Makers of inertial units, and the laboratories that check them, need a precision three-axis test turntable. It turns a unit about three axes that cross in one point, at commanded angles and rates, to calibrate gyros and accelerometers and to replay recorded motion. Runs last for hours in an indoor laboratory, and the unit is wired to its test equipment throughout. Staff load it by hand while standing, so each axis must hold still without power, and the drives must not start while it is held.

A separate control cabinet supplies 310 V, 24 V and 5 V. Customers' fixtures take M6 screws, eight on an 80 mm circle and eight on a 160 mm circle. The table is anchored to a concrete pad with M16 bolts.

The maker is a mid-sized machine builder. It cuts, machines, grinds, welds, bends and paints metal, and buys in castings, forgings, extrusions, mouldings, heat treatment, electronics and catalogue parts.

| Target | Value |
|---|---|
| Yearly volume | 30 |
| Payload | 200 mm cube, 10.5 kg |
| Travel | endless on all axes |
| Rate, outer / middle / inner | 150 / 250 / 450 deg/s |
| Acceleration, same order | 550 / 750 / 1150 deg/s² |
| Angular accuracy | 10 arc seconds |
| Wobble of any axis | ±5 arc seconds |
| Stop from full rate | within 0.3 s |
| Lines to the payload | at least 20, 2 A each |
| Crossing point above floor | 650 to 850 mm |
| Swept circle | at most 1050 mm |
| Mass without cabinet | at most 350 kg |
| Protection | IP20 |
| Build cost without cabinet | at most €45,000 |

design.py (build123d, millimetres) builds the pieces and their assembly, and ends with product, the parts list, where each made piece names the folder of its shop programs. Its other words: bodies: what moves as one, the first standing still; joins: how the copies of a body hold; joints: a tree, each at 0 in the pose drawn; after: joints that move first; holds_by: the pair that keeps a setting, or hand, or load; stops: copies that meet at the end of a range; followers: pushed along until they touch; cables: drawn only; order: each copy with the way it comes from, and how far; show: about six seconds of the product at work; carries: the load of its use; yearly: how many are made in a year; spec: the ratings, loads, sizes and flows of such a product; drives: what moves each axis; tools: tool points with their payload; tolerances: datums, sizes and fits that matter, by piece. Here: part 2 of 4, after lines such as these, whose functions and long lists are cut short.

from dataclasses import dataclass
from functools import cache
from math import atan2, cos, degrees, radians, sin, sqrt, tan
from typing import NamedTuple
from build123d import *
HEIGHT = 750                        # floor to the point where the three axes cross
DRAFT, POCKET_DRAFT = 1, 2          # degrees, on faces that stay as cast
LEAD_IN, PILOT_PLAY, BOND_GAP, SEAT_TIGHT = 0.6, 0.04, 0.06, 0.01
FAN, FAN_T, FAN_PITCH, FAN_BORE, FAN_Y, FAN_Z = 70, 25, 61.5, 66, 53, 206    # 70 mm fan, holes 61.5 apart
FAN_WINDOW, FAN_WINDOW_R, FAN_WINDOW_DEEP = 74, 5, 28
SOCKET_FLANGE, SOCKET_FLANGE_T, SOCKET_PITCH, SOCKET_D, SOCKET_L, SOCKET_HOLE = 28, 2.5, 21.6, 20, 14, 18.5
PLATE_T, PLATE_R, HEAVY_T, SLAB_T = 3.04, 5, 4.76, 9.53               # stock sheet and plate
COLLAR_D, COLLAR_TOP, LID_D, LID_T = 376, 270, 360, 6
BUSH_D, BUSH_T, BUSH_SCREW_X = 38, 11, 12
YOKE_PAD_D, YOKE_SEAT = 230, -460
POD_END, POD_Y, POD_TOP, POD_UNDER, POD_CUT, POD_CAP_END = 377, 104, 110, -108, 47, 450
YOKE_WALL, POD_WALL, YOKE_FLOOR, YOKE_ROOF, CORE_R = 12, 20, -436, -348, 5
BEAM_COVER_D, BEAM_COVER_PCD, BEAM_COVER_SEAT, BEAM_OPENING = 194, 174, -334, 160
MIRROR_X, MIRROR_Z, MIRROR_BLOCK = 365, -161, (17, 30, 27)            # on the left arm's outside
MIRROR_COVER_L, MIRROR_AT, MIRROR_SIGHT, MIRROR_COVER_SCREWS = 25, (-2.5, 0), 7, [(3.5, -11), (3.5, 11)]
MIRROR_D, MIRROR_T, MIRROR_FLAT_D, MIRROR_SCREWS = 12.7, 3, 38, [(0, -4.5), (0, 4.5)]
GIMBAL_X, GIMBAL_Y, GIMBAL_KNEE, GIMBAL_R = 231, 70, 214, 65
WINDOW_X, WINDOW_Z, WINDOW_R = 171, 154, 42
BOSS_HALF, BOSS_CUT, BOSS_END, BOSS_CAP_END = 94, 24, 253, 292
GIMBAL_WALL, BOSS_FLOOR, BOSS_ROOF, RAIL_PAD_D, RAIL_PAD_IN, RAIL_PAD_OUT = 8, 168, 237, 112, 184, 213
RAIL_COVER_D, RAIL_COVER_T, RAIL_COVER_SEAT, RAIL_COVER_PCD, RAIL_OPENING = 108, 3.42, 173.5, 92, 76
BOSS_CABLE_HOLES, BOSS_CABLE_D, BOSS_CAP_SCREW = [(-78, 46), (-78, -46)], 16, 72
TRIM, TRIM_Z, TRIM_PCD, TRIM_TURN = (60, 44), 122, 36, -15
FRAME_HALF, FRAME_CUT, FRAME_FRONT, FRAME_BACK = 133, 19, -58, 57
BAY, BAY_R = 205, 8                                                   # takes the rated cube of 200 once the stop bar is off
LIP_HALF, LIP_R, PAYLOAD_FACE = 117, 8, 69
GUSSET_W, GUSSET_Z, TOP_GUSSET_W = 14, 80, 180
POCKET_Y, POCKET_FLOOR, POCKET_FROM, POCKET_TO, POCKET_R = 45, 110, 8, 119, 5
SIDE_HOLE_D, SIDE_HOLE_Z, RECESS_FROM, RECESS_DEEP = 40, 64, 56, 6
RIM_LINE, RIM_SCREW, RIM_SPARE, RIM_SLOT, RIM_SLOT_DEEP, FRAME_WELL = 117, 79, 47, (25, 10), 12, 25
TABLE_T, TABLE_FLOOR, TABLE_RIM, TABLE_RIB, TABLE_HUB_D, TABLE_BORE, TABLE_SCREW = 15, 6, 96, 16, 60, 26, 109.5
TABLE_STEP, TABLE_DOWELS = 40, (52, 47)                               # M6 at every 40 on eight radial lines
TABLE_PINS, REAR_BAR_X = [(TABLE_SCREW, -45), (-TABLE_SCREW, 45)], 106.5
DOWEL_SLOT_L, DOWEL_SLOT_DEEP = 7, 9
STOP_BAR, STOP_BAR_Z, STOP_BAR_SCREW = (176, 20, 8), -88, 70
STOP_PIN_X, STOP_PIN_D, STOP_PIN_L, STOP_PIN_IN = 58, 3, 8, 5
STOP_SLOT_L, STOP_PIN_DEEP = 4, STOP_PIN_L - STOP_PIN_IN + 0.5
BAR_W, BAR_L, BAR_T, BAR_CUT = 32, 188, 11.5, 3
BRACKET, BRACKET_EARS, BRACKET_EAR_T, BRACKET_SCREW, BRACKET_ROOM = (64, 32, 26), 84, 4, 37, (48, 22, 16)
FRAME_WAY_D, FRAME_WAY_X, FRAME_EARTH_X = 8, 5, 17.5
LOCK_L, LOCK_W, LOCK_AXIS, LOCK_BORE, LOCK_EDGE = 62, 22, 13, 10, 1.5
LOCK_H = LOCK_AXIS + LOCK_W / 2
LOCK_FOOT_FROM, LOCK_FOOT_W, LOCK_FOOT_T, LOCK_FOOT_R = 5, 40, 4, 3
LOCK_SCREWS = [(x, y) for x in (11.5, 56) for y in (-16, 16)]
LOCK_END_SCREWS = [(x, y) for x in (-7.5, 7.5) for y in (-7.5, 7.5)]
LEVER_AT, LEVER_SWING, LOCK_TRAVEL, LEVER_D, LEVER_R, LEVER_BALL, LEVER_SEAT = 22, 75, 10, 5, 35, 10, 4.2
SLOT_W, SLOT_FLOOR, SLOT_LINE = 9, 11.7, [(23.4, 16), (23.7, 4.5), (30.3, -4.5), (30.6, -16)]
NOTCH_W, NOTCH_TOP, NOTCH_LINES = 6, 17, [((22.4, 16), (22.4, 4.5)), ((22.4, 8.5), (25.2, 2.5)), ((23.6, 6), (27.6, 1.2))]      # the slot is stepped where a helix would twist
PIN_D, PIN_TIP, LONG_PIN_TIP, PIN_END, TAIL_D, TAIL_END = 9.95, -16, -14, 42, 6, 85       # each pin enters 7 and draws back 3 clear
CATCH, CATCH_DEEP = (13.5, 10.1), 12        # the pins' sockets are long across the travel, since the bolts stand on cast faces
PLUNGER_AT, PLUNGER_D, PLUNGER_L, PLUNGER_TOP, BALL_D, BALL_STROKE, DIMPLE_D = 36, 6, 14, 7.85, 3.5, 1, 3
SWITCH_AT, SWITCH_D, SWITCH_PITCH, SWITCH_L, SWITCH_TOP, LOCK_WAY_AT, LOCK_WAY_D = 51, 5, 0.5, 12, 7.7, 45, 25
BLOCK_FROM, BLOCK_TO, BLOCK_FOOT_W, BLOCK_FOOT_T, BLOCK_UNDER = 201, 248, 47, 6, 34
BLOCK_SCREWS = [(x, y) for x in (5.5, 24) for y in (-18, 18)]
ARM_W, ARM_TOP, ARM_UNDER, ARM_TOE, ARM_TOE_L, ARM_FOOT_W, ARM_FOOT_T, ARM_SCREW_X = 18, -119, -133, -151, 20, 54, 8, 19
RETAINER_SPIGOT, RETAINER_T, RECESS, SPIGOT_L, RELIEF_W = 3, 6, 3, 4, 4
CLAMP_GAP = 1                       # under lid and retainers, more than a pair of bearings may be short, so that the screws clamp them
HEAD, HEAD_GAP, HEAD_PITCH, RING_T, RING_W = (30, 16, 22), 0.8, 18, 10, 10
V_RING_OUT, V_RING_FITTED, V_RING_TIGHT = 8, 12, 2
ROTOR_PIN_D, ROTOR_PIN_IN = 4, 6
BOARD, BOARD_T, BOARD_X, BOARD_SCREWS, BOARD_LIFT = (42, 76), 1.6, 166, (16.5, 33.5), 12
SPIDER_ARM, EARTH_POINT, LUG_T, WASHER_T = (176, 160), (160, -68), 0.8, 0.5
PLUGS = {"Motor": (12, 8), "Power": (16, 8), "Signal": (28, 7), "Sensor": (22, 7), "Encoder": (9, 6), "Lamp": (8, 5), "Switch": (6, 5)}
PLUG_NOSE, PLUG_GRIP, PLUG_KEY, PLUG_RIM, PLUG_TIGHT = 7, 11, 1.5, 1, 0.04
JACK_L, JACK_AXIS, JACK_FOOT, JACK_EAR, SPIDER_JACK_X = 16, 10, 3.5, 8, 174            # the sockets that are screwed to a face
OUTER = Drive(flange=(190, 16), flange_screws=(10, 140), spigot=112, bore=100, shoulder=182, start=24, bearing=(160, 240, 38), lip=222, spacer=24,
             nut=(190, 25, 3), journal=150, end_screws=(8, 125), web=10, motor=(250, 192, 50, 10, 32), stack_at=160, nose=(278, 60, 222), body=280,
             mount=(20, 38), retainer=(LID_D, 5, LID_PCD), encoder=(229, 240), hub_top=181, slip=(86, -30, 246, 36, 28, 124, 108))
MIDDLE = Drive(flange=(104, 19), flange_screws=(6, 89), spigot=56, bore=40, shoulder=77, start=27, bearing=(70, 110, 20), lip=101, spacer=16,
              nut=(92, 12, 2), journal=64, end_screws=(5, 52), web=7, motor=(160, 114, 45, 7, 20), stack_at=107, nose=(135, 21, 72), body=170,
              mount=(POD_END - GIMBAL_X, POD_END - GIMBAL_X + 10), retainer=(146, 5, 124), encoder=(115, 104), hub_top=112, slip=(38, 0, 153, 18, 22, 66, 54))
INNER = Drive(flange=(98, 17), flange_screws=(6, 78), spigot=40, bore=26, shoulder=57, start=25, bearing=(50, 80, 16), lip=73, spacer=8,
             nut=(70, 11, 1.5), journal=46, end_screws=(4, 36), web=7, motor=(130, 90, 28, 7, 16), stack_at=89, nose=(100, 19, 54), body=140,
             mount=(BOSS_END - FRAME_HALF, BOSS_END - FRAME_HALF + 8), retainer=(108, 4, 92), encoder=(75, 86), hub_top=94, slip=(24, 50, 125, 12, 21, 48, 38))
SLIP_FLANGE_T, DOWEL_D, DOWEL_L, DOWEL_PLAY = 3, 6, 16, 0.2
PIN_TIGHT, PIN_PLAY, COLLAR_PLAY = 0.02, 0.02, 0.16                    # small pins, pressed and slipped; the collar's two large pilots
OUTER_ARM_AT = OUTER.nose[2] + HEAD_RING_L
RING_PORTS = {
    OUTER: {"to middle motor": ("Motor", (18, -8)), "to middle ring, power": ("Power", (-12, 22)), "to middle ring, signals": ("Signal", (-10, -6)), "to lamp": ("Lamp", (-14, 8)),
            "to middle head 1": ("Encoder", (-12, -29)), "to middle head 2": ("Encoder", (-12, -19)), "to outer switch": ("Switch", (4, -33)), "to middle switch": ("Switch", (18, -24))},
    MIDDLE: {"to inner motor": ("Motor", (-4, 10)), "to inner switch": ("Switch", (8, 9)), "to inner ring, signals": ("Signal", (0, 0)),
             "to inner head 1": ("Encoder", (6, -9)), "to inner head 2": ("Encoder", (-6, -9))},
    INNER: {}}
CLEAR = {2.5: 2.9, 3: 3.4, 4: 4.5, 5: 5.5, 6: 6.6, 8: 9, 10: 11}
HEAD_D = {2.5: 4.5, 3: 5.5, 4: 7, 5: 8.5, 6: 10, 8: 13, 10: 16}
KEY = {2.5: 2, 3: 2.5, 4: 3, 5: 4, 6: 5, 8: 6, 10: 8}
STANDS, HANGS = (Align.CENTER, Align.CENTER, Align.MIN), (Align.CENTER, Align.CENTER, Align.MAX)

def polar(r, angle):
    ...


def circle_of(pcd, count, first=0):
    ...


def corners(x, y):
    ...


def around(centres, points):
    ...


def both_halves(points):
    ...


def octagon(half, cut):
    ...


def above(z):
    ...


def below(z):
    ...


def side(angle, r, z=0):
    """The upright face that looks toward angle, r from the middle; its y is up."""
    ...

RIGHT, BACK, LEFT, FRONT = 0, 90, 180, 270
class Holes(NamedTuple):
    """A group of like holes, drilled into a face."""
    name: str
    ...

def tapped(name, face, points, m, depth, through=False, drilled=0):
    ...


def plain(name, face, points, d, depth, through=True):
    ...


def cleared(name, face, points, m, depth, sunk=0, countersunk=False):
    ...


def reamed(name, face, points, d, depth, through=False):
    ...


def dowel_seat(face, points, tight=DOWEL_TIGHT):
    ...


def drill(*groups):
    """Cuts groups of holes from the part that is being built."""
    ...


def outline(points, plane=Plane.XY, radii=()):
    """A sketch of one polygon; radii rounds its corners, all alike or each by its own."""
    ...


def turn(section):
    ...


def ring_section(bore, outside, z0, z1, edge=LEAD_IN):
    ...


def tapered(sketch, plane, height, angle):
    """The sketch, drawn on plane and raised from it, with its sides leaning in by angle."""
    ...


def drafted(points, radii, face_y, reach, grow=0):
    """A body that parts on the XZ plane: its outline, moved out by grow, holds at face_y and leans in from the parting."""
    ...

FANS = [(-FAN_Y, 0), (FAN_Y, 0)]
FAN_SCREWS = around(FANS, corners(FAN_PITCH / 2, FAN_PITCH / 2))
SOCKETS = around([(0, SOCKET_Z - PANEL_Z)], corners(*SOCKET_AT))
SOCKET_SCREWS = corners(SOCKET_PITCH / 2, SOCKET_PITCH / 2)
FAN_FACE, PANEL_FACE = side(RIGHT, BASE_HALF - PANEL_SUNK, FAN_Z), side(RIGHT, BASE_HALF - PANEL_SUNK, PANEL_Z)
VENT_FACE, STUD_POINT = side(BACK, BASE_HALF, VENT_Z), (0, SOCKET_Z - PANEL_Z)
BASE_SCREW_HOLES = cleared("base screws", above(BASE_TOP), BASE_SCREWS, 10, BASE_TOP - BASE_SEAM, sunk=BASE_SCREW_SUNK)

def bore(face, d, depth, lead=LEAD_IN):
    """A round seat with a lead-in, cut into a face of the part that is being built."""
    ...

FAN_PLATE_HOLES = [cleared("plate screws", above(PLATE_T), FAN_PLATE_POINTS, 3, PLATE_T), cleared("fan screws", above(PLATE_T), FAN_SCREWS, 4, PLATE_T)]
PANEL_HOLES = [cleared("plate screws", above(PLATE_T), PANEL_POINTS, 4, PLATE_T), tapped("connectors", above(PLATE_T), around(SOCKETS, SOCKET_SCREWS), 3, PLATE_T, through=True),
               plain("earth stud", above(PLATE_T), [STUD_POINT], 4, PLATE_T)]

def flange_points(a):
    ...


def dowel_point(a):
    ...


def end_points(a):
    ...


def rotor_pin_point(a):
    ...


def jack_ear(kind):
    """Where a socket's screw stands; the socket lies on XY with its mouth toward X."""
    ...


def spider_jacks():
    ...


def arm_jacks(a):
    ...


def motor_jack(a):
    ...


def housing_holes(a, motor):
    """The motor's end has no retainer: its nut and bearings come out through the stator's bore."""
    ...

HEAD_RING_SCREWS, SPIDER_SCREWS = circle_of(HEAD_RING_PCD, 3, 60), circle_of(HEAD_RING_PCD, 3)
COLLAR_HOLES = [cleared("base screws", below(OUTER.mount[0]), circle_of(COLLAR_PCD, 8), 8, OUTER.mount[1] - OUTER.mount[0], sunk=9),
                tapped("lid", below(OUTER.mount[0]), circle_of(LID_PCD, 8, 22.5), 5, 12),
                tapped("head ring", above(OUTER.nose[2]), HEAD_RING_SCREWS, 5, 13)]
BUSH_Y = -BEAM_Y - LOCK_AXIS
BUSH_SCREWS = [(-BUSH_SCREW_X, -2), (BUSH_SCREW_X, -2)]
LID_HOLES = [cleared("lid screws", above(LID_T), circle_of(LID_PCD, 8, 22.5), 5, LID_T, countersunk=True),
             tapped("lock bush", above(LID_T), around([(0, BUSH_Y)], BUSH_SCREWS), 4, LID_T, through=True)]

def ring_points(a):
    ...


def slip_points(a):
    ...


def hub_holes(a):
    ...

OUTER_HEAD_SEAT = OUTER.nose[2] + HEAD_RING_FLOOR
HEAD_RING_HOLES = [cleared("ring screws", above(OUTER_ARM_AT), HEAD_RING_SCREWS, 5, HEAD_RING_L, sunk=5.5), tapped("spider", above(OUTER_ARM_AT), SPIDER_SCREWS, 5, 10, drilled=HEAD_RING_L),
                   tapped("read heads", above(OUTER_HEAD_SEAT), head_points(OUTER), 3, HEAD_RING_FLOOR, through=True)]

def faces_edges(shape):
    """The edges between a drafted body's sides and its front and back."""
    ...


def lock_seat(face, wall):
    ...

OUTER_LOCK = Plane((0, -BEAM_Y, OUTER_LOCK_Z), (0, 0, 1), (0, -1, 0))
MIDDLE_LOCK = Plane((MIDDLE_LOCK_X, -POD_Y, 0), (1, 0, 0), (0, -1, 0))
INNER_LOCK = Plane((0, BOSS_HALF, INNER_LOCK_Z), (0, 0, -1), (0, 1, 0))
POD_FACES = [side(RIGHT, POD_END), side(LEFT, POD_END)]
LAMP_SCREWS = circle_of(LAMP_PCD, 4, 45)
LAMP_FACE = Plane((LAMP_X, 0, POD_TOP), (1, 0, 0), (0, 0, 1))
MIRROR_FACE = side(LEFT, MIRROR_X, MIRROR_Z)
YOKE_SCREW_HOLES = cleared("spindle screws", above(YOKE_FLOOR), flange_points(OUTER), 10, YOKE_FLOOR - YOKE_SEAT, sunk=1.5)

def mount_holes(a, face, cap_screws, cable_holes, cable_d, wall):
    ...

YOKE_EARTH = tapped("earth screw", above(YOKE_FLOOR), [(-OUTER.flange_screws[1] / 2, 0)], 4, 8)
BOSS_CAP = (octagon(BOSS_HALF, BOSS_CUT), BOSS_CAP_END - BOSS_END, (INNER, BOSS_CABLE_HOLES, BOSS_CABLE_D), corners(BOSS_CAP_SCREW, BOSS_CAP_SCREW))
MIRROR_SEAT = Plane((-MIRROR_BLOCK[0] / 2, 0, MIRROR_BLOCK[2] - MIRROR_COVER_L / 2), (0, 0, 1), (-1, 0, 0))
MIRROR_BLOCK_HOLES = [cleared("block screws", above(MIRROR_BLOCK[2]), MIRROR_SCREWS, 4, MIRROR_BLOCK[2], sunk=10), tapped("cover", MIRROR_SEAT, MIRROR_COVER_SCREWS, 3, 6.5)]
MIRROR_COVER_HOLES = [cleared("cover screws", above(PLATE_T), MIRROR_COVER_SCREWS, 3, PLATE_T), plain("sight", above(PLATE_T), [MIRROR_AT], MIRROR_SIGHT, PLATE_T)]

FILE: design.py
def make_mirror_block():
    """Holds a mirror on which an autocollimator checks the outer axis."""
    with BuildPart() as part:
        Box(*MIRROR_BLOCK, align=STANDS)
        bore(MIRROR_SEAT.location * Pos(*MIRROR_AT), MIRROR_D + 0.1, MIRROR_T, 0)
        drill(*MIRROR_BLOCK_HOLES)
    return part.part


def make_mirror_cover():
    with BuildPart() as part:
        with BuildSketch():
            RectangleRounded(MIRROR_COVER_L, MIRROR_BLOCK[1], 1)
        extrude(amount=PLATE_T)
        drill(*MIRROR_COVER_HOLES)
    return part.part


# ---------------------------------------------------------------- gimbal
GIMBAL_OUTLINE = (both_halves([(BOSS_HALF, -BOSS_END), (GIMBAL_X, -GIMBAL_KNEE), (GIMBAL_X, GIMBAL_KNEE), (BOSS_HALF, BOSS_END)]), [0, GIMBAL_R, GIMBAL_R, 0] * 2)


def window(grow=0):
    """The opening for the inner frame; it widens from the parting outward."""
    with BuildPart() as part:
        with BuildSketch(mode=Mode.PRIVATE) as parting:
            lean = GIMBAL_Y * tan(radians(DRAFT))
            RectangleRounded(2 * (WINDOW_X + grow - lean), 2 * (WINDOW_Z + grow - lean), WINDOW_R + grow - lean)
        add(tapered(parting.sketch, Plane.XZ, BOSS_HALF + 6, -DRAFT))
        mirror(about=Plane.XZ)
    return part.part


@cache
def gimbal_skin():
    with BuildPart() as skin:
        add(drafted(*GIMBAL_OUTLINE, GIMBAL_Y, GIMBAL_Y))
        extrude(outline(octagon(BOSS_HALF, BOSS_CUT)), BOSS_END, both=True)
        add(window(), mode=Mode.SUBTRACT)
        Box(2 * GIMBAL_X, 3 * BOSS_HALF, 2 * BOSS_END, mode=Mode.INTERSECT)
    return skin.part


@cache
def gimbal_room():
    """One ring-shaped core, with a pad on each side of each rail."""
    with BuildPart() as room:
        add(drafted(*GIMBAL_OUTLINE, GIMBAL_Y, GIMBAL_Y - GIMBAL_WALL, -GIMBAL_WALL - 1))
        add(window(GIMBAL_WALL + 1), mode=Mode.SUBTRACT)
        fillet(faces_edges(room.part), CORE_R)
        Box(2 * (BOSS_HALF - GIMBAL_WALL - 2), 3 * BOSS_HALF, 3 * BOSS_END, mode=Mode.SUBTRACT)
        with BuildPart(mode=Mode.PRIVATE) as boss:
            extrude(outline(octagon(BOSS_HALF - GIMBAL_WALL, BOSS_CUT - 4), above(BOSS_FLOOR), 12), BOSS_ROOF - BOSS_FLOOR)
            fillet([e for f in boss.faces().filter_by(Axis.Z) for e in f.edges()], CORE_R - 1)
        add(boss.part)
        add(boss.part.rotate(Axis.X, 180))
        for angle in (RIGHT, LEFT):
            with Locations(side(angle, RAIL_PAD_IN)):
                Cone(RAIL_PAD_D / 2 + 8, RAIL_PAD_D / 2 - 2, 10, align=HANGS, mode=Mode.SUBTRACT)
            with Locations(side(angle, RAIL_PAD_OUT)):
                Cone(RAIL_PAD_D / 2 - 4, RAIL_PAD_D / 2 + 12, 16, align=STANDS, mode=Mode.SUBTRACT)
    return room.part


BOSS_FACES, RAIL_FACES = [above(BOSS_END), below(-BOSS_END)], [side(RIGHT, GIMBAL_X), side(LEFT, GIMBAL_X)]
RAIL_COVER_FACES = [side(LEFT, -RAIL_COVER_SEAT), side(RIGHT, -RAIL_COVER_SEAT)]
RAIL_COVER_POINTS = circle_of(RAIL_COVER_PCD, 4, 45)
TRIMS, TRIM_POINTS = [(0, TRIM_Z), (0, -TRIM_Z)], circle_of(TRIM_PCD, 4, TRIM_TURN)
BLOCK_FACE = Plane((BLOCK_FROM, -GIMBAL_Y, 0), (1, 0, 0), (0, -1, 0))
RAIL_COVER_SEATS = [tapped("rail cover", face, RAIL_COVER_POINTS, 4, RAIL_PAD_IN - RAIL_COVER_SEAT, through=True) for face in RAIL_COVER_FACES]
GIMBAL_LOCK_SEATS = [*lock_seat(INNER_LOCK, GIMBAL_WALL), tapped("lock block", BLOCK_FACE, BLOCK_SCREWS, 4, GIMBAL_WALL + 2)]
GIMBAL_HOLES = [
    *GIMBAL_LOCK_SEATS,
    *[tapped("trim weights", face, around(TRIMS, TRIM_POINTS), 6, 11) for face in RAIL_FACES],
    *[h for face in RAIL_FACES for h in (tapped("trunnion", face, flange_points(MIDDLE), 6, 15), dowel_seat(face, dowel_point(MIDDLE)))],
    *[h for face in BOSS_FACES for h in mount_holes(INNER, face, BOSS_CAP[3], BOSS_CABLE_HOLES, BOSS_CABLE_D, BOSS_END - BOSS_ROOF)]]


def make_gimbal():
    with BuildPart() as part:
        add(gimbal_skin())
        add(gimbal_room(), mode=Mode.SUBTRACT)
        for face in BOSS_FACES:
            bore(face, INNER.body + 1, BOSS_END - BOSS_ROOF + 1)
            bore(face.offset(BOSS_FLOOR - BOSS_END), INNER.nose[0], BOSS_FLOOR - WINDOW_Z + 3)
        for face, seat in zip(RAIL_FACES, RAIL_COVER_FACES):
            bore(face, MIDDLE.spigot, GIMBAL_X - RAIL_PAD_OUT + 1)
            bore(seat.offset(6), RAIL_COVER_D + 2, 6, 0)
            bore(seat, RAIL_OPENING, RAIL_PAD_IN - RAIL_COVER_SEAT + 1, 0)
        drill(*GIMBAL_HOLES, *RAIL_COVER_SEATS)
    return part.part


RAIL_COVER_HOLES = [cleared("cover screws", above(RAIL_COVER_T), RAIL_COVER_POINTS, 4, RAIL_COVER_T, countersunk=True)]
TRIM_HOLES = [cleared("weight screws", above(HEAVY_T), TRIM_POINTS[::2], 6, HEAVY_T)]


def make_rail_cover():
    with BuildPart() as part:
        Cylinder(RAIL_COVER_D / 2, RAIL_COVER_T, align=STANDS)
        drill(*RAIL_COVER_HOLES)
    return part.part


def make_trim_weight():
    with BuildPart() as part:
        with BuildSketch():
            RectangleRounded(*TRIM, PLATE_R)
        extrude(amount=HEAVY_T)
        drill(*TRIM_HOLES)
    return part.part


# ---------------------------------------------------------------- inner frame
FRAME_FACE, TABLE_FACE = side(FRONT, -FRAME_FRONT), side(BACK, PAYLOAD_FACE)
FRAME_ENDS, FRAME_SIDES = [above(FRAME_HALF), below(-FRAME_HALF)], [side(RIGHT, FRAME_HALF), side(LEFT, FRAME_HALF)]
BARS, RIMS = [(-RIM_LINE, 0), (RIM_LINE, 0)], [(0, RIM_LINE), (0, -RIM_LINE)]
BAR_SCREWS, BAR_SPARES = [(0, k * RIM_SCREW) for k in (-1, 0, 1)], [(0, -RIM_SPARE), (0, RIM_SPARE)]
BRACKET_SCREWS = [(-BRACKET_SCREW, 0), (BRACKET_SCREW, 0)]
TABLE_SCREWS = [(i * TABLE_SCREW, j * TABLE_SCREW) for i in (-1, 0, 1) for j in (-1, 0, 1) if i or j]
ARM_SCREWS = [(s * ARM_SCREW_X, (ARM_TOP + ARM_UNDER) / 2) for s in (-1, 1)]
GUSSET = PAYLOAD_FACE - FRAME_BACK
FRAME_EARTH = tapped("earth screw", FRAME_FACE, [(FRAME_EARTH_X, RIM_LINE)], 4, 8)
FRAME_HOLES = [
    tapped("balance bars", FRAME_FACE, around(BARS, BAR_SCREWS + BAR_SPARES) + corners(RIM_SCREW, RIM_LINE - 1), 6, 15),
    tapped("connector bracket", FRAME_FACE, around(RIMS, BRACKET_SCREWS), 3, 8),
    plain("cable ways", FRAME_FACE, around(RIMS, circle_of(2 * FRAME_WAY_X, 2)), FRAME_WAY_D, -FRAME_FRONT - 8, through=False), FRAME_EARTH,
    dowel_seat(TABLE_FACE, TABLE_PINS),
    tapped("payload plate", TABLE_FACE, TABLE_SCREWS, 5, 13), tapped("lock arm", side(BACK, FRAME_BACK), ARM_SCREWS, 5, 9.5),
    *[h for face in FRAME_ENDS for h in (tapped("trunnion", face, flange_points(INNER), 6, 17, drilled=FRAME_HALF - BAY / 2), dowel_seat(face, dowel_point(INNER)))]]


def lip_plan():
    """The rim that carries the payload plate, with three gussets a side and a wide one on top."""
    with BuildSketch() as plan:
        RectangleRounded(2 * LIP_HALF, 2 * LIP_HALF, LIP_R)
        with GridLocations(0, GUSSET_Z, 1, 3):
            Rectangle(2 * (LIP_HALF + GUSSET), GUSSET_W)
        Rectangle(TOP_GUSSET_W, LIP_HALF + GUSSET, align=(Align.CENTER, Align.MIN))
        fillet([v for v in plan.vertices() if abs(max(abs(v.X), v.Y) - LIP_HALF) < 1e-6 and min(abs(v.X), abs(v.Y)) < LIP_HALF - 2 * LIP_R], POCKET_R)
    return plan.sketch


def side_pockets():
    with BuildSketch() as pockets:
        with Locations(*[(0, s * (POCKET_FROM + POCKET_TO) / 2) for s in (-1, 1)]):
            RectangleRounded(2 * POCKET_Y, POCKET_TO - POCKET_FROM, POCKET_R)
    return pockets.sketch


def end_recesses():
    with BuildSketch() as recesses:
        with Locations(*[(s * (RECESS_FROM + 45), 0) for s in (-1, 1)]):
            RectangleRounded(90, 2 * POCKET_Y, POCKET_R)
    return recesses.sketch


def make_inner_frame():
    with BuildPart() as part:
        extrude(outline(octagon(FRAME_HALF, FRAME_CUT), FRAME_FACE), FRAME_FRONT - FRAME_BACK)
        with BuildPart():
            extrude(TABLE_FACE * lip_plan(), -GUSSET)
            add(tapered(outline(corners(LIP_HALF + GUSSET, LIP_HALF + GUSSET)), side(BACK, FRAME_BACK), GUSSET, 45), mode=Mode.INTERSECT)
        with BuildSketch(FRAME_FACE):
            RectangleRounded(BAY, BAY, BAY_R)
        extrude(amount=FRAME_FRONT - PAYLOAD_FACE, mode=Mode.SUBTRACT)
        with BuildSketch(FRAME_FACE), Locations(*RIMS):
            SlotOverall(*RIM_SLOT)
        extrude(amount=-RIM_SLOT_DEEP, mode=Mode.SUBTRACT)
        for face in FRAME_SIDES:
            extrude(face * side_pockets(), POCKET_FLOOR - FRAME_HALF, mode=Mode.SUBTRACT)
            with BuildSketch(face), Locations((0, SIDE_HOLE_Z), (0, -SIDE_HOLE_Z)):
                Circle(SIDE_HOLE_D / 2)
            extrude(amount=BAY / 2 - FRAME_HALF - 1, mode=Mode.SUBTRACT)
        for face in FRAME_ENDS:
            extrude(face * end_recesses(), -RECESS_DEEP, mode=Mode.SUBTRACT)
            bore(face, INNER.spigot, FRAME_WELL)
        drill(*FRAME_HOLES)
    return part.part


STOP_BAR_POINTS, STOP_PINS = [(-STOP_BAR_SCREW, 0), (STOP_BAR_SCREW, 0)], [(-STOP_PIN_X, 0), (STOP_PIN_X, 0)]
# Bars and plates balance the empty frame from its front. Under the rated cube (10.5 kg, 31 before the axes) they move to the plate's back:
# 1.95 kg at 94 behind the axes, with the plate, leave 0.2 N m of the cube's 3.2.
TABLE_HOLES = [
    cleared("plate screws", above(TABLE_T), TABLE_SCREWS, 5, TABLE_T, sunk=5.5),
    tapped("payload", above(TABLE_T), circle_of(2 * TABLE_STEP, 8) + circle_of(4 * TABLE_STEP, 8) + circle_of(6 * TABLE_STEP, 4, 45), 6, TABLE_T, through=True),
    tapped("stop bar", above(TABLE_FLOOR), around([(0, STOP_BAR_Z)], STOP_BAR_POINTS), 5, TABLE_FLOOR, through=True),
    tapped("balance bars", above(TABLE_T), corners(REAR_BAR_X, RIM_SCREW), 6, TABLE_T, through=True),
    reamed("payload dowels", below(0), corners(*TABLE_DOWELS), 3, 4),
    reamed("frame dowel", below(0), [(x, -y) for x, y in TABLE_PINS[:1]], DOWEL_D + PIN_PLAY, DOWEL_L / 2 + 1),
    reamed("stop bar pin", below(0), [(-STOP_PIN_X, -STOP_BAR_Z)], STOP_PIN_D + PIN_PLAY, STOP_PIN_DEEP)]


def table_pockets():
    """Eight pockets between the radial ribs."""
    with BuildSketch() as pockets:
        Rectangle(2 * TABLE_RIM, 2 * TABLE_RIM)
        with PolarLocations(0, 4, angular_range=180):
            Rectangle(4 * TABLE_RIM, TABLE_RIB, mode=Mode.SUBTRACT)
        Circle(TABLE_HUB_D / 2, mode=Mode.SUBTRACT)
        fillet(pockets.vertices(), 3.3)
    return pockets.sketch


def dowel_slot():
    """One dowel locates the plate. The other only clocks it, in a slot that points at the first."""
    x, y = TABLE_PINS[1]
    with BuildSketch() as slot, Locations((x, -y)):
        SlotOverall(DOWEL_SLOT_L, DOWEL_D + PIN_PLAY, rotation=degrees(atan2(-y, x)))
    return slot.sketch


def stop_pin_slot():
    """The stop bar comes off by hand: its second pin stands in a slot that points at the first."""
    with BuildSketch() as slot, Locations((STOP_PIN_X, -STOP_BAR_Z)):
        SlotOverall(STOP_SLOT_L, STOP_PIN_D + PIN_PLAY)
    return slot.sketch


def make_payload_plate():
    with BuildPart() as part:
        with BuildSketch():
            RectangleRounded(2 * LIP_HALF, 2 * LIP_HALF, LIP_R)
            Circle(TABLE_BORE / 2, mode=Mode.SUBTRACT)
        extrude(amount=TABLE_T)
        extrude(above(TABLE_FLOOR) * table_pockets(), TABLE_T, mode=Mode.SUBTRACT)
        extrude(below(0) * dowel_slot(), -DOWEL_SLOT_DEEP, mode=Mode.SUBTRACT)
        extrude(below(0) * stop_pin_slot(), -STOP_PIN_DEEP, mode=Mode.SUBTRACT)
        drill(*TABLE_HOLES)
    return part.part


STOP_BAR_HOLES = [cleared("bar screws", above(STOP_BAR[2]), STOP_BAR_POINTS, 5, STOP_BAR[2], sunk=4), reamed("pins", below(0), STOP_PINS, STOP_PIN_D - PIN_TIGHT / 2, STOP_PIN_IN)]
BAR_OUTLINE = both_halves([(BAR_W / 2 - BAR_CUT, -BAR_L / 2), (BAR_W / 2, BAR_CUT - BAR_L / 2), (BAR_W / 2, BAR_L / 2 - BAR_CUT), (BAR_W / 2 - BAR_CUT, BAR_L / 2)])
BAR_HOLES = [cleared("bar screws", above(BAR_T), BAR_SCREWS, 6, BAR_T, sunk=6.5), tapped("more weights", above(BAR_T), BAR_SPARES, 6, BAR_T, through=True)]
BAR_SPACER_HOLES = [cleared("bar screws", above(SLAB_T), BAR_SCREWS + BAR_SPARES, 6, SLAB_T)]
BRACKET_HOLES = [cleared("bracket screws", above(BRACKET_EAR_T), BRACKET_SCREWS, 3, BRACKET_EAR_T),
                 tapped("connector", above(BRACKET[2]), SOCKET_SCREWS, 3, 6.5)]


def make_stop_bar():
    with BuildPart() as part:
        with BuildSketch():
            RectangleRounded(*STOP_BAR[:2], 2)
        extrude(amount=STOP_BAR[2])
        drill(*STOP_BAR_HOLES)
    return part.part


def make_balance_bar():
    with BuildPart() as part:
        extrude(outline(BAR_OUTLINE), BAR_T)
        chamfer(part.faces().sort_by(Axis.Z)[-1].edges(), 1)
        drill(*BAR_HOLES)
    return part.part


def make_balance_plate():
    with BuildPart() as part:
        extrude(outline(BAR_OUTLINE), SLAB_T)
        drill(*BAR_SPACER_HOLES)
    return part.part


def make_connector_bracket():
    with BuildPart() as part:
        with BuildSketch():
            RectangleRounded(BRACKET_EARS, BRACKET[1], 3)
        extrude(amount=BRACKET_EAR_T)
        with BuildSketch():
            RectangleRounded(*BRACKET[:2], 3)
        extrude(amount=BRACKET[2])
        with BuildSketch():
            RectangleRounded(*BRACKET_ROOM[:2], POCKET_R)
        extrude(amount=BRACKET_ROOM[2], mode=Mode.SUBTRACT)
        bore(above(BRACKET[2]), SOCKET_HOLE, BRACKET[2], 0)
        drill(*BRACKET_HOLES)
    return part.part


# ---------------------------------------------------------------- hand bolts
LOCK_TAIL_FACE = Plane((LOCK_L, 0, LOCK_AXIS), (0, 1, 0), (1, 0, 0))
LOCK_BODY_HOLES = [cleared("foot screws", above(LOCK_FOOT_T), LOCK_SCREWS, 4, LOCK_FOOT_T), reamed("pin", LOCK_TAIL_FACE, [(0, 0)], LOCK_BORE, LOCK_L, through=True),
                   tapped("end plate", LOCK_TAIL_FACE, LOCK_END_SCREWS, 2.5, 6), tapped("plunger", below(0), [(PLUNGER_AT, 0)], PLUNGER_D, 9.5, drilled=LOCK_AXIS),
                   tapped("switch", below(0), [(SWITCH_AT, 0)], SWITCH_D, 9.5, drilled=LOCK_AXIS)._replace(d=SWITCH_D - SWITCH_PITCH, pitch=SWITCH_PITCH)]
LOCK_END_HOLES = [cleared("plate screws", above(PLATE_T), LOCK_END_SCREWS, 2.5, PLATE_T), plain("tail", above(PLATE_T), [(0, 0)], TAIL_D + 0.5, PLATE_T)]


def lever_slot():
    """The slant along which a swing of the lever draws the pin."""
    with BuildSketch() as slot:
        for a, b in zip(SLOT_LINE, SLOT_LINE[1:]):
            SlotCenterPoint(((a[0] + b[0]) / 2, (a[1] + b[1]) / 2), b, SLOT_W)
    return slot.sketch


def lever_notches():
    """One at each end of the slot: the lever lies in it, and its flank leads the lever over the bore's edge."""
    with BuildSketch() as notches:
        for ends in NOTCH_LINES:
            for a, b in (ends, [(2 * LEVER_AT + LOCK_TRAVEL - x, -y) for x, y in ends]):
                SlotCenterPoint(((a[0] + b[0]) / 2, (a[1] + b[1]) / 2), b, NOTCH_W)
    return notches.sketch


def catch_plan(at=(0, 0), rotation=90):
    with BuildSketch() as catch, Locations(at):
        SlotOverall(*CATCH, rotation=rotation)
    return catch.sketch


def lock_foot():
    with BuildSketch() as foot:
        with Locations(((LOCK_FOOT_FROM + LOCK_L) / 2, 0)):
            RectangleRounded(LOCK_L - LOCK_FOOT_FROM, LOCK_FOOT_W, LOCK_FOOT_R)
        Rectangle(LOCK_L, LOCK_W, align=(Align.MIN, Align.CENTER))
        fillet([v for v in foot.vertices() if abs(v.X - LOCK_FOOT_FROM) + abs(abs(v.Y) - LOCK_W / 2) < 1e-6], 3.3)
    return foot.sketch


def make_lock_body():
    with BuildPart() as part:
        Box(LOCK_L, LOCK_W, LOCK_H, align=(Align.MIN, Align.CENTER, Align.MIN))
        chamfer(part.edges().filter_by(Axis.X).group_by(Axis.Z)[-1], LOCK_EDGE)
        extrude(lock_foot(), LOCK_FOOT_T)
        extrude(above(NOTCH_TOP) * lever_slot(), LOCK_H, mode=Mode.SUBTRACT)
        extrude(above(SLOT_FLOOR) * lever_notches(), LOCK_H, dir=(0, 0, 1), mode=Mode.SUBTRACT)
        drill(*LOCK_BODY_HOLES)
    return part.part


def make_lock_end_plate():
    with BuildPart() as part:
        with BuildSketch():
            RectangleRounded(LOCK_W, LOCK_W, 2)
        extrude(amount=PLATE_T)
        drill(*LOCK_END_HOLES)
    return part.part


def pin_section(tail):
    r, tip = PIN_D / 2, LONG_PIN_TIP if tail else PIN_TIP
    return [(0, tip), (r, tip, 1), (r, PIN_END, 0.5), *([(TAIL_D / 2, PIN_END), (TAIL_D / 2, TAIL_END, 1), (0, TAIL_END)] if tail else [(0, PIN_END)])]


LEVER_FACE = Plane((LEVER_SEAT, 0, LEVER_AT), (0, 0, 1), (1, 0, 0))
DIMPLES = [side(180 + LEVER_SWING, PIN_D / 2, PLUNGER_AT), side(180 - LEVER_SWING, PIN_D / 2, PLUNGER_AT - LOCK_TRAVEL)]      # shot, drawn
PIN_HOLES = [tapped("lever", LEVER_FACE, [(0, 0)], 4, LEVER_SEAT + PIN_D / 2, through=True), *[Holes("dimple", face, [(0, 0)], 1, 1.5, sink=DIMPLE_D) for face in DIMPLES]]


def make_lock_pin(tail=False):
    with BuildPart() as part:
        turn(pin_section(tail))
        bore(LEVER_FACE.offset(2), LEVER_D + 0.5, 2, 0)
        drill(*PIN_HOLES)
    return part.part


BUSH_SECTION = ring_section(LOCK_BORE, BUSH_D, 0, BUSH_T, 1)
BUSH_HOLES = [cleared("bush screws", above(BUSH_T), BUSH_SCREWS, 4, BUSH_T, sunk=4.5)]


def make_lock_bush():
    with BuildPart() as part:
        turn(BUSH_SECTION)
        extrude(catch_plan(), BUSH_T, mode=Mode.SUBTRACT)
        drill(*BUSH_HOLES)
    return part.part


BLOCK_L, BLOCK_FOOT_L, BLOCK_AXIS = BLOCK_TO - BLOCK_FROM, GIMBAL_X - BLOCK_FROM, POD_Y + LOCK_AXIS - GIMBAL_Y
BLOCK_H = BLOCK_AXIS + LOCK_W / 2
BLOCK_HOLES = [cleared("foot screws", above(BLOCK_FOOT_T), BLOCK_SCREWS, 4, BLOCK_FOOT_T)]
BLOCK_END = Plane((BLOCK_L, 0, 0), (0, 0, 1), (1, 0, 0))


def make_lock_block():
    with BuildPart() as part:
        extrude(outline([(0, 0), (BLOCK_FOOT_L, 0), (BLOCK_FOOT_L, BLOCK_UNDER), (BLOCK_L, BLOCK_UNDER), (BLOCK_L, BLOCK_H), (0, BLOCK_H)], Plane.XZ), LOCK_W / 2, both=True)
        chamfer(part.edges().filter_by(Axis.X).group_by(Axis.Z)[-1], LOCK_EDGE)
        with BuildSketch(), Locations((BLOCK_FOOT_L / 2, 0)):
            RectangleRounded(BLOCK_FOOT_L, BLOCK_FOOT_W, LOCK_FOOT_R)
        extrude(amount=BLOCK_FOOT_T)
        extrude(BLOCK_END * catch_plan((BLOCK_AXIS, 0), 0), -CATCH_DEEP, mode=Mode.SUBTRACT)
        drill(*BLOCK_HOLES)
    return part.part


ARM_PIN_Y = BOSS_HALF + LOCK_AXIS
ARM_END = ARM_PIN_Y + ARM_TOE_L / 2
LOCK_ARM_HOLES = [cleared("foot screws", side(BACK, FRAME_BACK + ARM_FOOT_T), ARM_SCREWS, 5, ARM_FOOT_T)]


def make_lock_arm():
    with BuildPart() as part:
        toe = ARM_END - ARM_TOE_L
        extrude(outline([(FRAME_BACK, ARM_UNDER), (toe, ARM_UNDER), (toe, ARM_TOE), (ARM_END, ARM_TOE), (ARM_END, ARM_TOP), (FRAME_BACK, ARM_TOP)], Plane.YZ), ARM_W / 2, both=True)
        with Locations((0, FRAME_BACK, ARM_UNDER)):
            Box(ARM_FOOT_W, ARM_FOOT_T, ARM_TOP - ARM_UNDER, align=(Align.CENTER, Align.MIN, Align.MIN))
        extrude(above(ARM_TOE) * catch_plan((0, ARM_PIN_Y)), CATCH_DEEP, mode=Mode.SUBTRACT)
        drill(*LOCK_ARM_HOLES)
    return part.part

# ---------------------------------------------------------------- bought parts
@cache
def make_screw(m, length, head="cap"):
    """ISO 4762 cap, ISO 7380 button or ISO 10642 countersunk screw."""
    r, tip = m / 2, min(0.12 * m, 0.6)
    top = {"cap": [(r, 0), (HEAD_D[m] / 2, 0), (HEAD_D[m] / 2, m, m / 12), (0, m)],
           "button": [(r, 0), (0.95 * m, 0), (0.95 * m, 0.1 * m), (0.75 * m, 0.38 * m), (0.42 * m, 0.55 * m), (0, 0.55 * m)],
           "flush": [(r, -0.62 * m), (1.12 * m, 0), (0, 0)]}[head]
    with BuildPart() as part:
        turn([(0, -length), (r, -length, tip), *top])
        with BuildSketch(above(top[-1][1])):
            RegularPolygon((KEY[m] if head == "cap" else 0.62 * m) / 2, 6, major_radius=False)
        extrude(amount=-0.45 * m, mode=Mode.SUBTRACT)
    return part.part


def make_round(section):
    with BuildPart() as part:
        turn(section)
    return part.part


def make_dowel(d=DOWEL_D, length=DOWEL_L):
    return make_round([(0, 0), (d / 2, 0, d / 10), (d / 2, length, d / 10), (0, length)])


def make_bearing_ring(a, outer):
    d, big, width = a.bearing
    mid, ball = (d + big) / 4, 0.16 * (big - d)
    with BuildPart() as part:
        turn(ring_section(2 * mid + 1.2 * ball, big, 0, width, 1) if outer else ring_section(d, 2 * mid - 1.2 * ball, 0, width, 1))
        for z in (1.2, width - 2) * outer:
            turn(ring_section(2 * mid - 1.2 * ball + 0.4, big - 4, z, z + 0.8, 0.1))
        with Locations((0, 0, width / 2)):
            Torus(mid, ball + 0.04 * outer, mode=Mode.SUBTRACT if outer else Mode.ADD)
    return part.part


def make_v_ring():
    """Stretched on the spindle's flange; its lip runs on the lid, at Z0, and covers the gap."""
    r, bore_r, back = OUTER.flange[0] / 2 + V_RING_OUT, OUTER.flange[0] / 2 - V_RING_TIGHT, V_RING_FITTED
    return make_round([(bore_r, back), (bore_r, 3.2), (r - 0.4, -0.2), (r, 0.6), (r - 5, 3.4), (r, 4), (r - 1.5, back)])


def make_lock_nut(a):
    (outside, width, _), face = a.nut, a.shoulder / 2 + 2
    with BuildPart() as part:
        turn([(a.bearing[0] / 2, 0, 1), (face, 0), (outside / 2, 2), (outside / 2, width, 0.5), (a.bearing[0] / 2, width, 1)])
        with PolarLocations(outside / 2, 4):
            Box(7, 8, 3 * width, mode=Mode.SUBTRACT)
    return part.part


def make_stator(a):
    """Laminated ring with a coil on each tooth."""
    outside, gap, stack, heads, poles = a.motor
    r0, r1, coils = gap / 2 + 2.5, outside / 2 - 5, poles * 3 // 4
    with BuildPart() as part:
        turn([(gap / 2, 0), (outside / 2, 0, 0.5), (outside / 2, stack, 0.5), (gap / 2, stack)])
        with Locations((0, 0, stack / 2)), PolarLocations((r0 + r1) / 2, coils):
            Box(r1 - r0 - 2, 1.8 * r0 * tan(radians(180 / coils)), stack + 2 * heads)
    return part.part


def jacking_points(a):
    return circle_of(a.end_screws[1], 2, 30)


def make_rotor(a):
    """Steel cup with surface magnets; its web is centred on the shaft's journal, pinned and screwed to its end. Two jacking screws let it down, along guide rods, against the magnets' pull."""
    _, gap, stack, _, poles = a.motor
    magnet, z0, z1 = gap / 2 - 0.8, a.end - RECESS, a.stack_at + stack + 2
    iron, hole = magnet - 3, a.bore / 2
    with BuildPart() as part:
        turn([(a.journal / 2, z0, LEAD_IN), (iron, z0, 1), (iron, z1), (iron - 8, z1), (iron - 8, a.end + a.web), (hole, a.end + a.web, LEAD_IN), (hole, a.end), (a.journal / 2, a.end)])
        with Locations((0, 0, a.stack_at)), PolarLocations(iron, poles):
            Box(2 * (magnet - iron) - 1, 1.5 * iron * tan(radians(180 / poles)), stack, align=STANDS)
        web, m = above(a.end + a.web), a.end_screws[0]
        drill(cleared("web screws", web, end_points(a), m, a.web), plain("pin", web, rotor_pin_point(a), ROTOR_PIN_D + DOWEL_PLAY, a.web),
              tapped("jacking screws", web, jacking_points(a), 4, a.web, through=True))
    return part.part


def make_encoder_ring(a):
    r = a.encoder[0] / 2
    with BuildPart() as part:
        turn([(r - RING_W, 0, LEAD_IN), (r, 0), (r, RING_T), (r - 1.5, RING_T), (r - 1.5, 5), (r - RING_W, 5)])
        drill(cleared("ring screws", above(5), ring_points(a), 3, 5))
    return part.part


def plug_nose(kind, more=0):
    """One corner is cut, as a key."""
    x, y = ((size + more) / 2 for size in PLUGS[kind])
    return outline([(-x, -y), (x, -y), (x, y - PLUG_KEY), (x - PLUG_KEY, y), (-x, y)])


def port(kind, place):
    """Cuts a plug's socket into the part that is being built."""
    extrude(place * plug_nose(kind), -PLUG_NOSE - 0.5, mode=Mode.SUBTRACT)


def make_plug(kind):
    with BuildPart() as part:
        Box(*[size + 2 * PLUG_RIM for size in PLUGS[kind]], PLUG_GRIP, align=STANDS)
        chamfer(part.faces().sort_by(Axis.Z)[-1].edges(), PLUG_RIM)
        extrude(plug_nose(kind, PLUG_TIGHT), -PLUG_NOSE)
    return part.part


JACK_MOUTH, HEAD_MOUTH = side(RIGHT, 0, JACK_AXIS).location, Pos(0, 0, HEAD[2])


def make_jack(kind):
    """A socket on a foot with one ear."""
    (width, height), ear = (size + 2 * PLUG_RIM for size in PLUGS[kind]), jack_ear(kind)
    with BuildPart() as part:
        with Locations(JACK_MOUTH):
            Box(width, height, JACK_L, align=HANGS)
        Box(JACK_L, width / 2, JACK_AXIS, align=(Align.MAX, Align.MIN, Align.MIN))
        with Locations(ear):
            Box(JACK_EAR, JACK_EAR, JACK_FOOT, align=STANDS)
        port(kind, JACK_MOUTH)
        drill(cleared("screw", above(JACK_FOOT), [ear], 3, JACK_FOOT))
    return part.part


HEAD_SCREWS = cleared("head screws", above(HEAD[2]), [(-HEAD_PITCH / 2, 0), (HEAD_PITCH / 2, 0)], 3, HEAD[2], sunk=1.5)


def make_read_head():
    with BuildPart() as part:
        Box(*HEAD, align=STANDS)
        chamfer(part.edges().filter_by(Axis.Z), 2)
        port("Encoder", HEAD_MOUTH)
        drill(HEAD_SCREWS)
    return part.part


def core_section(a, play=0):
    """The slip ring's stack of rings, and the stub that stands out of its case."""
    case, z0, z1, stub, length, _, _ = a.slip
    stack = stub / 2 + 2 + play
    return [(0, z0 + 12 - play), (stack, z0 + 12 - play), (stack, z1 - 6 + play), (stub / 2 + play, z1 - 6 + play), (stub / 2 + play, z1 + length), (0, z1 + length)]


def ring_ports(a):
    return {name: (kind, below(a.slip[1]).location * Pos(*at)) for name, (kind, at) in RING_PORTS[a].items()}


def make_slip_ring_case(a):
    case, z0, z1, _, _, flange, _ = a.slip
    top = a.hub_top + SLIP_FLANGE_T
    with BuildPart() as part:
        turn([(0, z0), (case / 2, z0, 1), (case / 2, a.hub_top), (flange / 2, a.hub_top), (flange / 2, top), (case / 2, top), (case / 2, z1, 1), (0, z1)])
        revolve(outline(core_section(a, 0.05), Plane.XZ), Axis.Z, mode=Mode.SUBTRACT)
        for kind, place in ring_ports(a).values():
            port(kind, place)
        drill(cleared("flange screws", above(top), slip_points(a), 3, SLIP_FLANGE_T))
    return part.part


def make_slip_ring_core(a):
    with BuildPart() as part:
        turn(core_section(a))
        with Locations((0, a.slip[3] / 2 - 1.5, a.slip[2] + 1)):
            Box(a.slip[3], 4, a.slip[4], align=(Align.CENTER, Align.MIN, Align.MIN), mode=Mode.SUBTRACT)
    return part.part


def make_eye_bolt():
    """DIN 580 M10."""
    with BuildPart() as part:
        turn([(0, -17), (5, -17, 1), (5, 0), (12.5, 0), (12.5, 4), (7, 11), (0, 11)])
        with Locations((0, 0, 28)):
            Torus(18, 4.5, rotation=(0, 90, 0))
    return part.part


def make_fan():
    """Hangs under its mounting face."""
    with BuildPart() as part:
        with BuildSketch():
            RectangleRounded(FAN, FAN, FAN_WINDOW_R)
            Circle(FAN_BORE / 2 + 0.5, mode=Mode.SUBTRACT)
            with Locations(*corners(FAN_PITCH / 2, FAN_PITCH / 2)):
                Circle(2, mode=Mode.SUBTRACT)
        extrude(amount=-FAN_T)
        with Locations((0, 0, -2)):
            Cylinder(14, FAN_T - 2, align=HANGS)
        with Locations((0, 0, -FAN_T)), PolarLocations(0, 2, angular_range=180):
            Box(FAN - 1, 4, 2.5, align=STANDS)
        with Locations((0, 0, -12)), PolarLocations(22, 7):
            Box(18, 16, 1.2, rotation=(50, 0, 0))
    return part.part


def make_fan_guard():
    """Wire rings on a wire cross with four eyes."""
    reach = FAN_PITCH / sqrt(2)
    with BuildPart() as part:
        with BuildSketch():
            with PolarLocations(0, 2, 45, 180):
                Rectangle(2 * reach, 1.6)
            with PolarLocations(reach, 4, 45):
                Circle(3.8)
                Circle(2.25, mode=Mode.SUBTRACT)
        extrude(amount=1.5)
        with BuildSketch(Plane.XZ), Locations(*[(r, 1.9) for r in range(7, 33, 5)]):
            RegularPolygon(0.8, 6)
        revolve(axis=Axis.Z)
    return part.part


CONNECTOR_KEYS = {"Motor": 200, "Signal": 240, "Supply": 290, "Encoder": 330}      # each has its second key at another angle, so that no plug fits another's


def make_connector(kind):
    with BuildPart() as part:
        with BuildSketch():
            RectangleRounded(SOCKET_FLANGE, SOCKET_FLANGE, 3)
            with Locations(*SOCKET_SCREWS):
                Circle(CLEAR[3] / 2, mode=Mode.SUBTRACT)
        extrude(amount=SOCKET_FLANGE_T)
        turn([(0, -9), (SOCKET_HOLE / 2 - 0.25, -9, 0.5), (SOCKET_HOLE / 2 - 0.25, 1), (SOCKET_D / 2, 1), (SOCKET_D / 2, SOCKET_L, 0.5), (SOCKET_D / 2 - 1.5, SOCKET_L), (SOCKET_D / 2 - 1.5, 5), (0, 5)])
        with Locations((0, 0, 4)):
            with Locations((0, 0), *circle_of(10, 8)):
                Cylinder(0.6, 7, align=STANDS)
            with Locations(Rot(0, 0, 90), Rot(0, 0, CONNECTOR_KEYS[kind])), Locations((SOCKET_D / 2 - 1.6, 0)):
                Box(1.6, 2, SOCKET_L - 5, align=STANDS)
    return part.part


LAMP_FOOT_D, LAMP_FOOT_T, LAMP_KNUCKLE, LAMP_POLE_FROM, LAMP_POLE_D, LAMP_D = 52, 5, 60, 98, 13, 42
LAMP_LEVELS = (190, 259, 287, 314, 324)       # body, green lens, red lens, cap and top, over the foot
LAMP_COLUMN_D, LAMP_CAP_SEAT = 14, 321
KNUCKLE, KNUCKLE_HALF, KNUCKLE_BOLT = side(-25, 0, LAMP_KNUCKLE), 16, 5


def make_lamp_foot():
    """Flange, neck and the clamped knuckle."""
    with BuildPart() as part:
        turn([(4, 0), (LAMP_FOOT_D / 2, 0), (LAMP_FOOT_D / 2, LAMP_FOOT_T, 1), (14, LAMP_FOOT_T), (9.5, 10), (8, 22), (10, 42), (10.5, 78), (8.5, LAMP_POLE_FROM),
              (LAMP_POLE_D / 2, LAMP_POLE_FROM), (LAMP_POLE_D / 2, 84), (0, 84), (0, 12), (4, 12)])
        with Locations(KNUCKLE):
            add(make_round([(0, -KNUCKLE_HALF), (11, -KNUCKLE_HALF), (19, -11), (19, 11), (11, KNUCKLE_HALF), (0, KNUCKLE_HALF)]))
            Cylinder(KNUCKLE_BOLT / 2, 2 * KNUCKLE_HALF, mode=Mode.SUBTRACT)
        drill(cleared("foot screws", above(LAMP_FOOT_T), LAMP_SCREWS, 4, LAMP_FOOT_T))
    return part.part


def make_lamp_bolt():
    with BuildPart() as part:
        turn([(0, -KNUCKLE_HALF - 3.5), (5, -KNUCKLE_HALF - 3.5, 1.5), (5, -KNUCKLE_HALF), (KNUCKLE_BOLT / 2, -KNUCKLE_HALF), (KNUCKLE_BOLT / 2, KNUCKLE_HALF + 5, 0.5), (0, KNUCKLE_HALF + 5)])
        with BuildSketch(above(KNUCKLE_HALF)):
            RegularPolygon(4, 6, major_radius=False)
        extrude(amount=4)
    return part.part


def make_lamp_body():
    """Holds the buzzer, behind its slots, and the column of LEDs."""
    r, column, (z0, z1, _, top, _) = LAMP_D / 2, LAMP_COLUMN_D / 2, LAMP_LEVELS
    with BuildPart() as part:
        turn([(0, z0 + 10), (LAMP_POLE_D / 2, z0 + 10), (LAMP_POLE_D / 2, z0 - 3), (9, z0 - 3), (9, z0 + 2), (r, z0 + 6, 2), (r, z1),
              (column, z1), (column, top), (1.5, top), (1.5, top - 12), (0, top - 12)])
        with Locations((0, 0, z0 + 32), (0, 0, z0 + 38)), PolarLocations(0, 2), PolarLocations(r, 2, -62, 70):
            Box(5, 9, 2.5, mode=Mode.SUBTRACT)
    return part.part


def make_lamp_tier(k):
    """A lens, or the cap that is screwed to the column over them."""
    (z0, z1), hole = LAMP_LEVELS[k:k + 2], (CLEAR[3] if k == 3 else LAMP_COLUMN_D + 0.2) / 2
    top = [(LAMP_D / 2, z1, 2), (3.2, z1), (3.2, LAMP_CAP_SEAT), (hole, LAMP_CAP_SEAT)] if k == 3 else [(LAMP_D / 2, z1, 0.6), (hole, z1)]
    return make_round([(hole, z0), (LAMP_D / 2, z0, 0.6), *top])


def make_lever():
    """Ball lever with an M4 stud; its shoulder is at Z0."""
    with BuildPart() as part:
        turn([(0, -7), (2, -7, 0.4), (2, 0), (LEVER_D / 2, 0), (LEVER_D / 2, LEVER_R - LEVER_SEAT), (0, LEVER_R - LEVER_SEAT)])
        with Locations((0, 0, LEVER_R - LEVER_SEAT)):
            Sphere(LEVER_BALL / 2)
    return part.part


def make_grommet(hole, wall):
    """A rubber sleeve with a flange, pushed into a cable way."""
    r = hole / 2
    return make_round([(r - 2, -wall), (r + 0.1, -wall, 0.6), (r + 0.1, 0), (r + 1, 0), (r + 1, 1.5, 0.5), (r - 2, 1.5, 0.5)])


def make_plunger():
    """The threaded sleeve of a spring plunger, under its face."""
    r, ball = PLUNGER_D / 2, BALL_D / 2 + 0.05
    with BuildPart() as part:
        turn([(0, -PLUNGER_L), (r, -PLUNGER_L, 0.5), (r, 0, 0.5), (ball, 0), (ball, -BALL_D - BALL_STROKE), (0, -BALL_D - BALL_STROKE)])
        with Locations((0, 0, -PLUNGER_L)):
            Box(1, PLUNGER_D, 1.5, align=STANDS, mode=Mode.SUBTRACT)
    return part.part


def make_ball():
    with BuildPart() as part:
        Sphere(BALL_D / 2)
    return part.part


def make_nut(d, across, height):
    with BuildPart() as part:
        with BuildSketch():
            RegularPolygon(across / 2, 6, major_radius=False)
            Circle(d / 2, mode=Mode.SUBTRACT)
        extrude(amount=height)
    return part.part


# ---------------------------------------------------------------- where every copy stands
CENTRE = Pos(0, 0, HEIGHT)
AT_OUTER = below(HEIGHT + YOKE_SEAT).location
AT_MIDDLE = [CENTRE * face.location for face in RAIL_FACES]          # motor side, encoder side
AT_INNER = [CENTRE * face.location for face in FRAME_ENDS[::-1]]     # motor side, encoder side
AT_LOCKS = [CENTRE * face.location for face in (OUTER_LOCK, MIDDLE_LOCK, INNER_LOCK)]
AT_PINS = [lock * Plane((0, 0, LOCK_AXIS), (0, *polar(1, 90 - LEVER_SWING)), (1, 0, 0)).location for lock in AT_LOCKS]
AT_LID, AT_SPIDER = Pos(0, 0, COLLAR_TOP + CLAMP_GAP), Pos(0, 0, HEIGHT + YOKE_SEAT - OUTER_ARM_AT - HEAVY_T)
AT_BUSH, AT_BOARD = AT_LID * Pos(0, BUSH_Y, LID_T), AT_SPIDER * Pos(BOARD_X, 0, BOARD_LIFT)
AT_FANS = [FAN_FACE.location * Pos(*p) for p in FANS]
AT_SOCKETS = [PANEL_FACE.location * Pos(*p, PLATE_T) for p in SOCKETS]
AT_POD_CAPS, AT_BOSS_CAPS = [CENTRE * face.location for face in POD_FACES], [CENTRE * face.location for face in BOSS_FACES[::-1]]
AT_BEAM_COVER, AT_LAMP_PLATE = CENTRE * Pos(0, 0, BEAM_COVER_SEAT), CENTRE * LAMP_FACE.location
AT_LAMP = AT_LAMP_PLATE * Pos(0, 0, SLAB_T)
AT_RAIL_COVERS = [CENTRE * face.location for face in RAIL_COVER_FACES]
AT_TRIMS = [AT_MIDDLE[0] * Pos(*p) for p in TRIMS]
AT_BLOCK, AT_TABLE = CENTRE * BLOCK_FACE.location, CENTRE * TABLE_FACE.location
AT_STOP_BAR = CENTRE * side(FRONT, -PAYLOAD_FACE, STOP_BAR_Z).location
AT_BAR_PLATES = [CENTRE * FRAME_FACE.location * Pos(*p) for p in BARS]
AT_BARS = [p * Pos(0, 0, SLAB_T) for p in AT_BAR_PLATES]
AT_BRACKET = CENTRE * FRAME_FACE.location * Pos(*RIMS[0])
AT_PAYLOAD_SOCKET = AT_BRACKET * Pos(0, 0, BRACKET[2])
AT_MIRROR_BLOCK = CENTRE * MIRROR_FACE.location
AT_MIRROR_COVER = AT_MIRROR_BLOCK * MIRROR_SEAT.location
AT_STUD = PANEL_FACE.location * Pos(*STUD_POINT, PLATE_T) * Rot(180, 0, 0)
# Earth screws: spider, yoke, the middle and the inner axis's housings (motor's end first), inner frame
AT_EARTHS = [AT_SPIDER * Pos(*EARTH_POINT, HEAVY_T), CENTRE * YOKE_EARTH.places()[0],
             *[frame * housing_holes(a, k == 0)[1].places()[0] for frames, a in ((AT_MIDDLE, MIDDLE), (AT_INNER, INNER)) for k, frame in enumerate(frames)], CENTRE * FRAME_EARTH.places()[0]]
AT_LUGS = [*AT_EARTHS, AT_STUD * Pos(0, 0, PLATE_T)]
AT_PLUNGERS = [lock * Pos(PLUNGER_AT, 0, PLUNGER_TOP) for lock in AT_LOCKS]
BALL_SEAT = (PIN_D - DIMPLE_D) / 2 + BALL_D / sqrt(2)      # from the pin's axis to a ball that lies in a dimple
AT_SWITCHES = [lock * Pos(SWITCH_AT, 0, SWITCH_TOP) for lock in AT_LOCKS]
AT_LOCK_ENDS = [lock * LOCK_TAIL_FACE.location for lock in AT_LOCKS]


def up(frames, *heights):
    return [frame * Pos(0, 0, z) for frame in frames for z in heights]


def seats(frames, holes, lift=0):
    return [frame * place for frame in frames for place in holes.places(lift)]


def spots(frames, points, z):
    return [frame * Pos(x, y, z) for frame in frames for x, y in points]


def bearing_places(frames, a):
    return up(frames, a.start, a.top - a.bearing[2])


ENCODER_ENDS = [(AT_OUTER, OUTER), (AT_MIDDLE[1], MIDDLE), (AT_INNER[1], INNER)]
AT_HEADS = [frame * Rot(0, 0, angle) * Pos(0, -a.head_r, OUTER_HEAD_SEAT if a is OUTER else a.floor + RETAINER_T) for frame, a in ENCODER_ENDS for angle in (0, 180)]
AT_ARMS = [frame * Pos(0, 0, a.mount[1]) for frame, a in ENCODER_ENDS[1:]]


def moved(frame, sockets):
    return {name: (kind, frame * place) for name, (kind, place) in sockets.items()}


# Every socket that is screwed on, and the mouth of every socket: kind and place
JACKS = (moved(AT_SPIDER, spider_jacks()) | moved(AT_MIDDLE[0], {"middle motor": motor_jack(MIDDLE)}) | moved(AT_ARMS[0], arm_jacks(MIDDLE))
         | moved(AT_INNER[0], {"inner motor": motor_jack(INNER)}) | moved(AT_ARMS[1], arm_jacks(INNER)))
MOUTHS = ({name: (kind, place * JACK_MOUTH) for name, (kind, place) in JACKS.items()} | {f"head {k + 1}": ("Encoder", head * HEAD_MOUTH) for k, head in enumerate(AT_HEADS)}
          | moved(AT_OUTER, ring_ports(OUTER)) | moved(AT_MIDDLE[1], ring_ports(MIDDLE)))


def of_kind(sockets, wanted):
    return [place for kind, place in sockets.values() if kind == wanted]


def cable_ways(frames, a, holes):
    """One is used at the motor's end, both at the other."""
    return spots(frames[:1], holes[1:], a.mount[0]) + spots(frames[1:], holes, a.mount[0])


# Each kind of screw: thread, length, head, and where its copies sit. All on the moving links go in with medium thread locker.
# The retainers carry the read heads and must stay flat: their screws are tightened crosswise to 1 N m only.
SCREWS = {
    "Base screw": (10, 50, "cap", BASE_SCREW_HOLES.places()),
    "Collar screw": (8, 25, "cap", seats([AT_OUTER], COLLAR_HOLES[0])),
    "Lid screw": (5, 16, "flush", seats([AT_LID], LID_HOLES[0])),
    "Bush screw": (4, 12, "cap", seats([AT_BUSH], BUSH_HOLES[0])),
    "Outer hub screw": (8, 35, "cap", seats([AT_OUTER], hub_holes(OUTER)[0])),
    "Head ring screw": (5, 35, "cap", seats([AT_OUTER], HEAD_RING_HOLES[0])),
    "Spider screw": (5, 12, "cap", spots([AT_OUTER], SPIDER_SCREWS, OUTER_ARM_AT + HEAVY_T)),
    "Socket screw": (3, 8, "cap", [place * Pos(*jack_ear(kind), JACK_FOOT) for kind, place in JACKS.values()]),
    "Earth screw": (4, 8, "cap", up(AT_EARTHS, LUG_T + WASHER_T)),
    "Board screw": (3, 6, "cap", spots([AT_BOARD], corners(*BOARD_SCREWS), BOARD_T)),
    "Fan screw": (4, 16, "button", spots([FAN_FACE.location], FAN_SCREWS, PLATE_T + 1.5)),
    "Fan plate screw": (3, 8, "button", seats([FAN_FACE.location], FAN_PLATE_HOLES[0])),
    "Panel screw": (4, 10, "button", seats([PANEL_FACE.location], PANEL_HOLES[0])),
    "Connector screw": (3, 6, "button", spots(AT_SOCKETS, SOCKET_SCREWS, SOCKET_FLANGE_T)),
    "Yoke screw": (10, 40, "cap", seats([CENTRE], YOKE_SCREW_HOLES)),
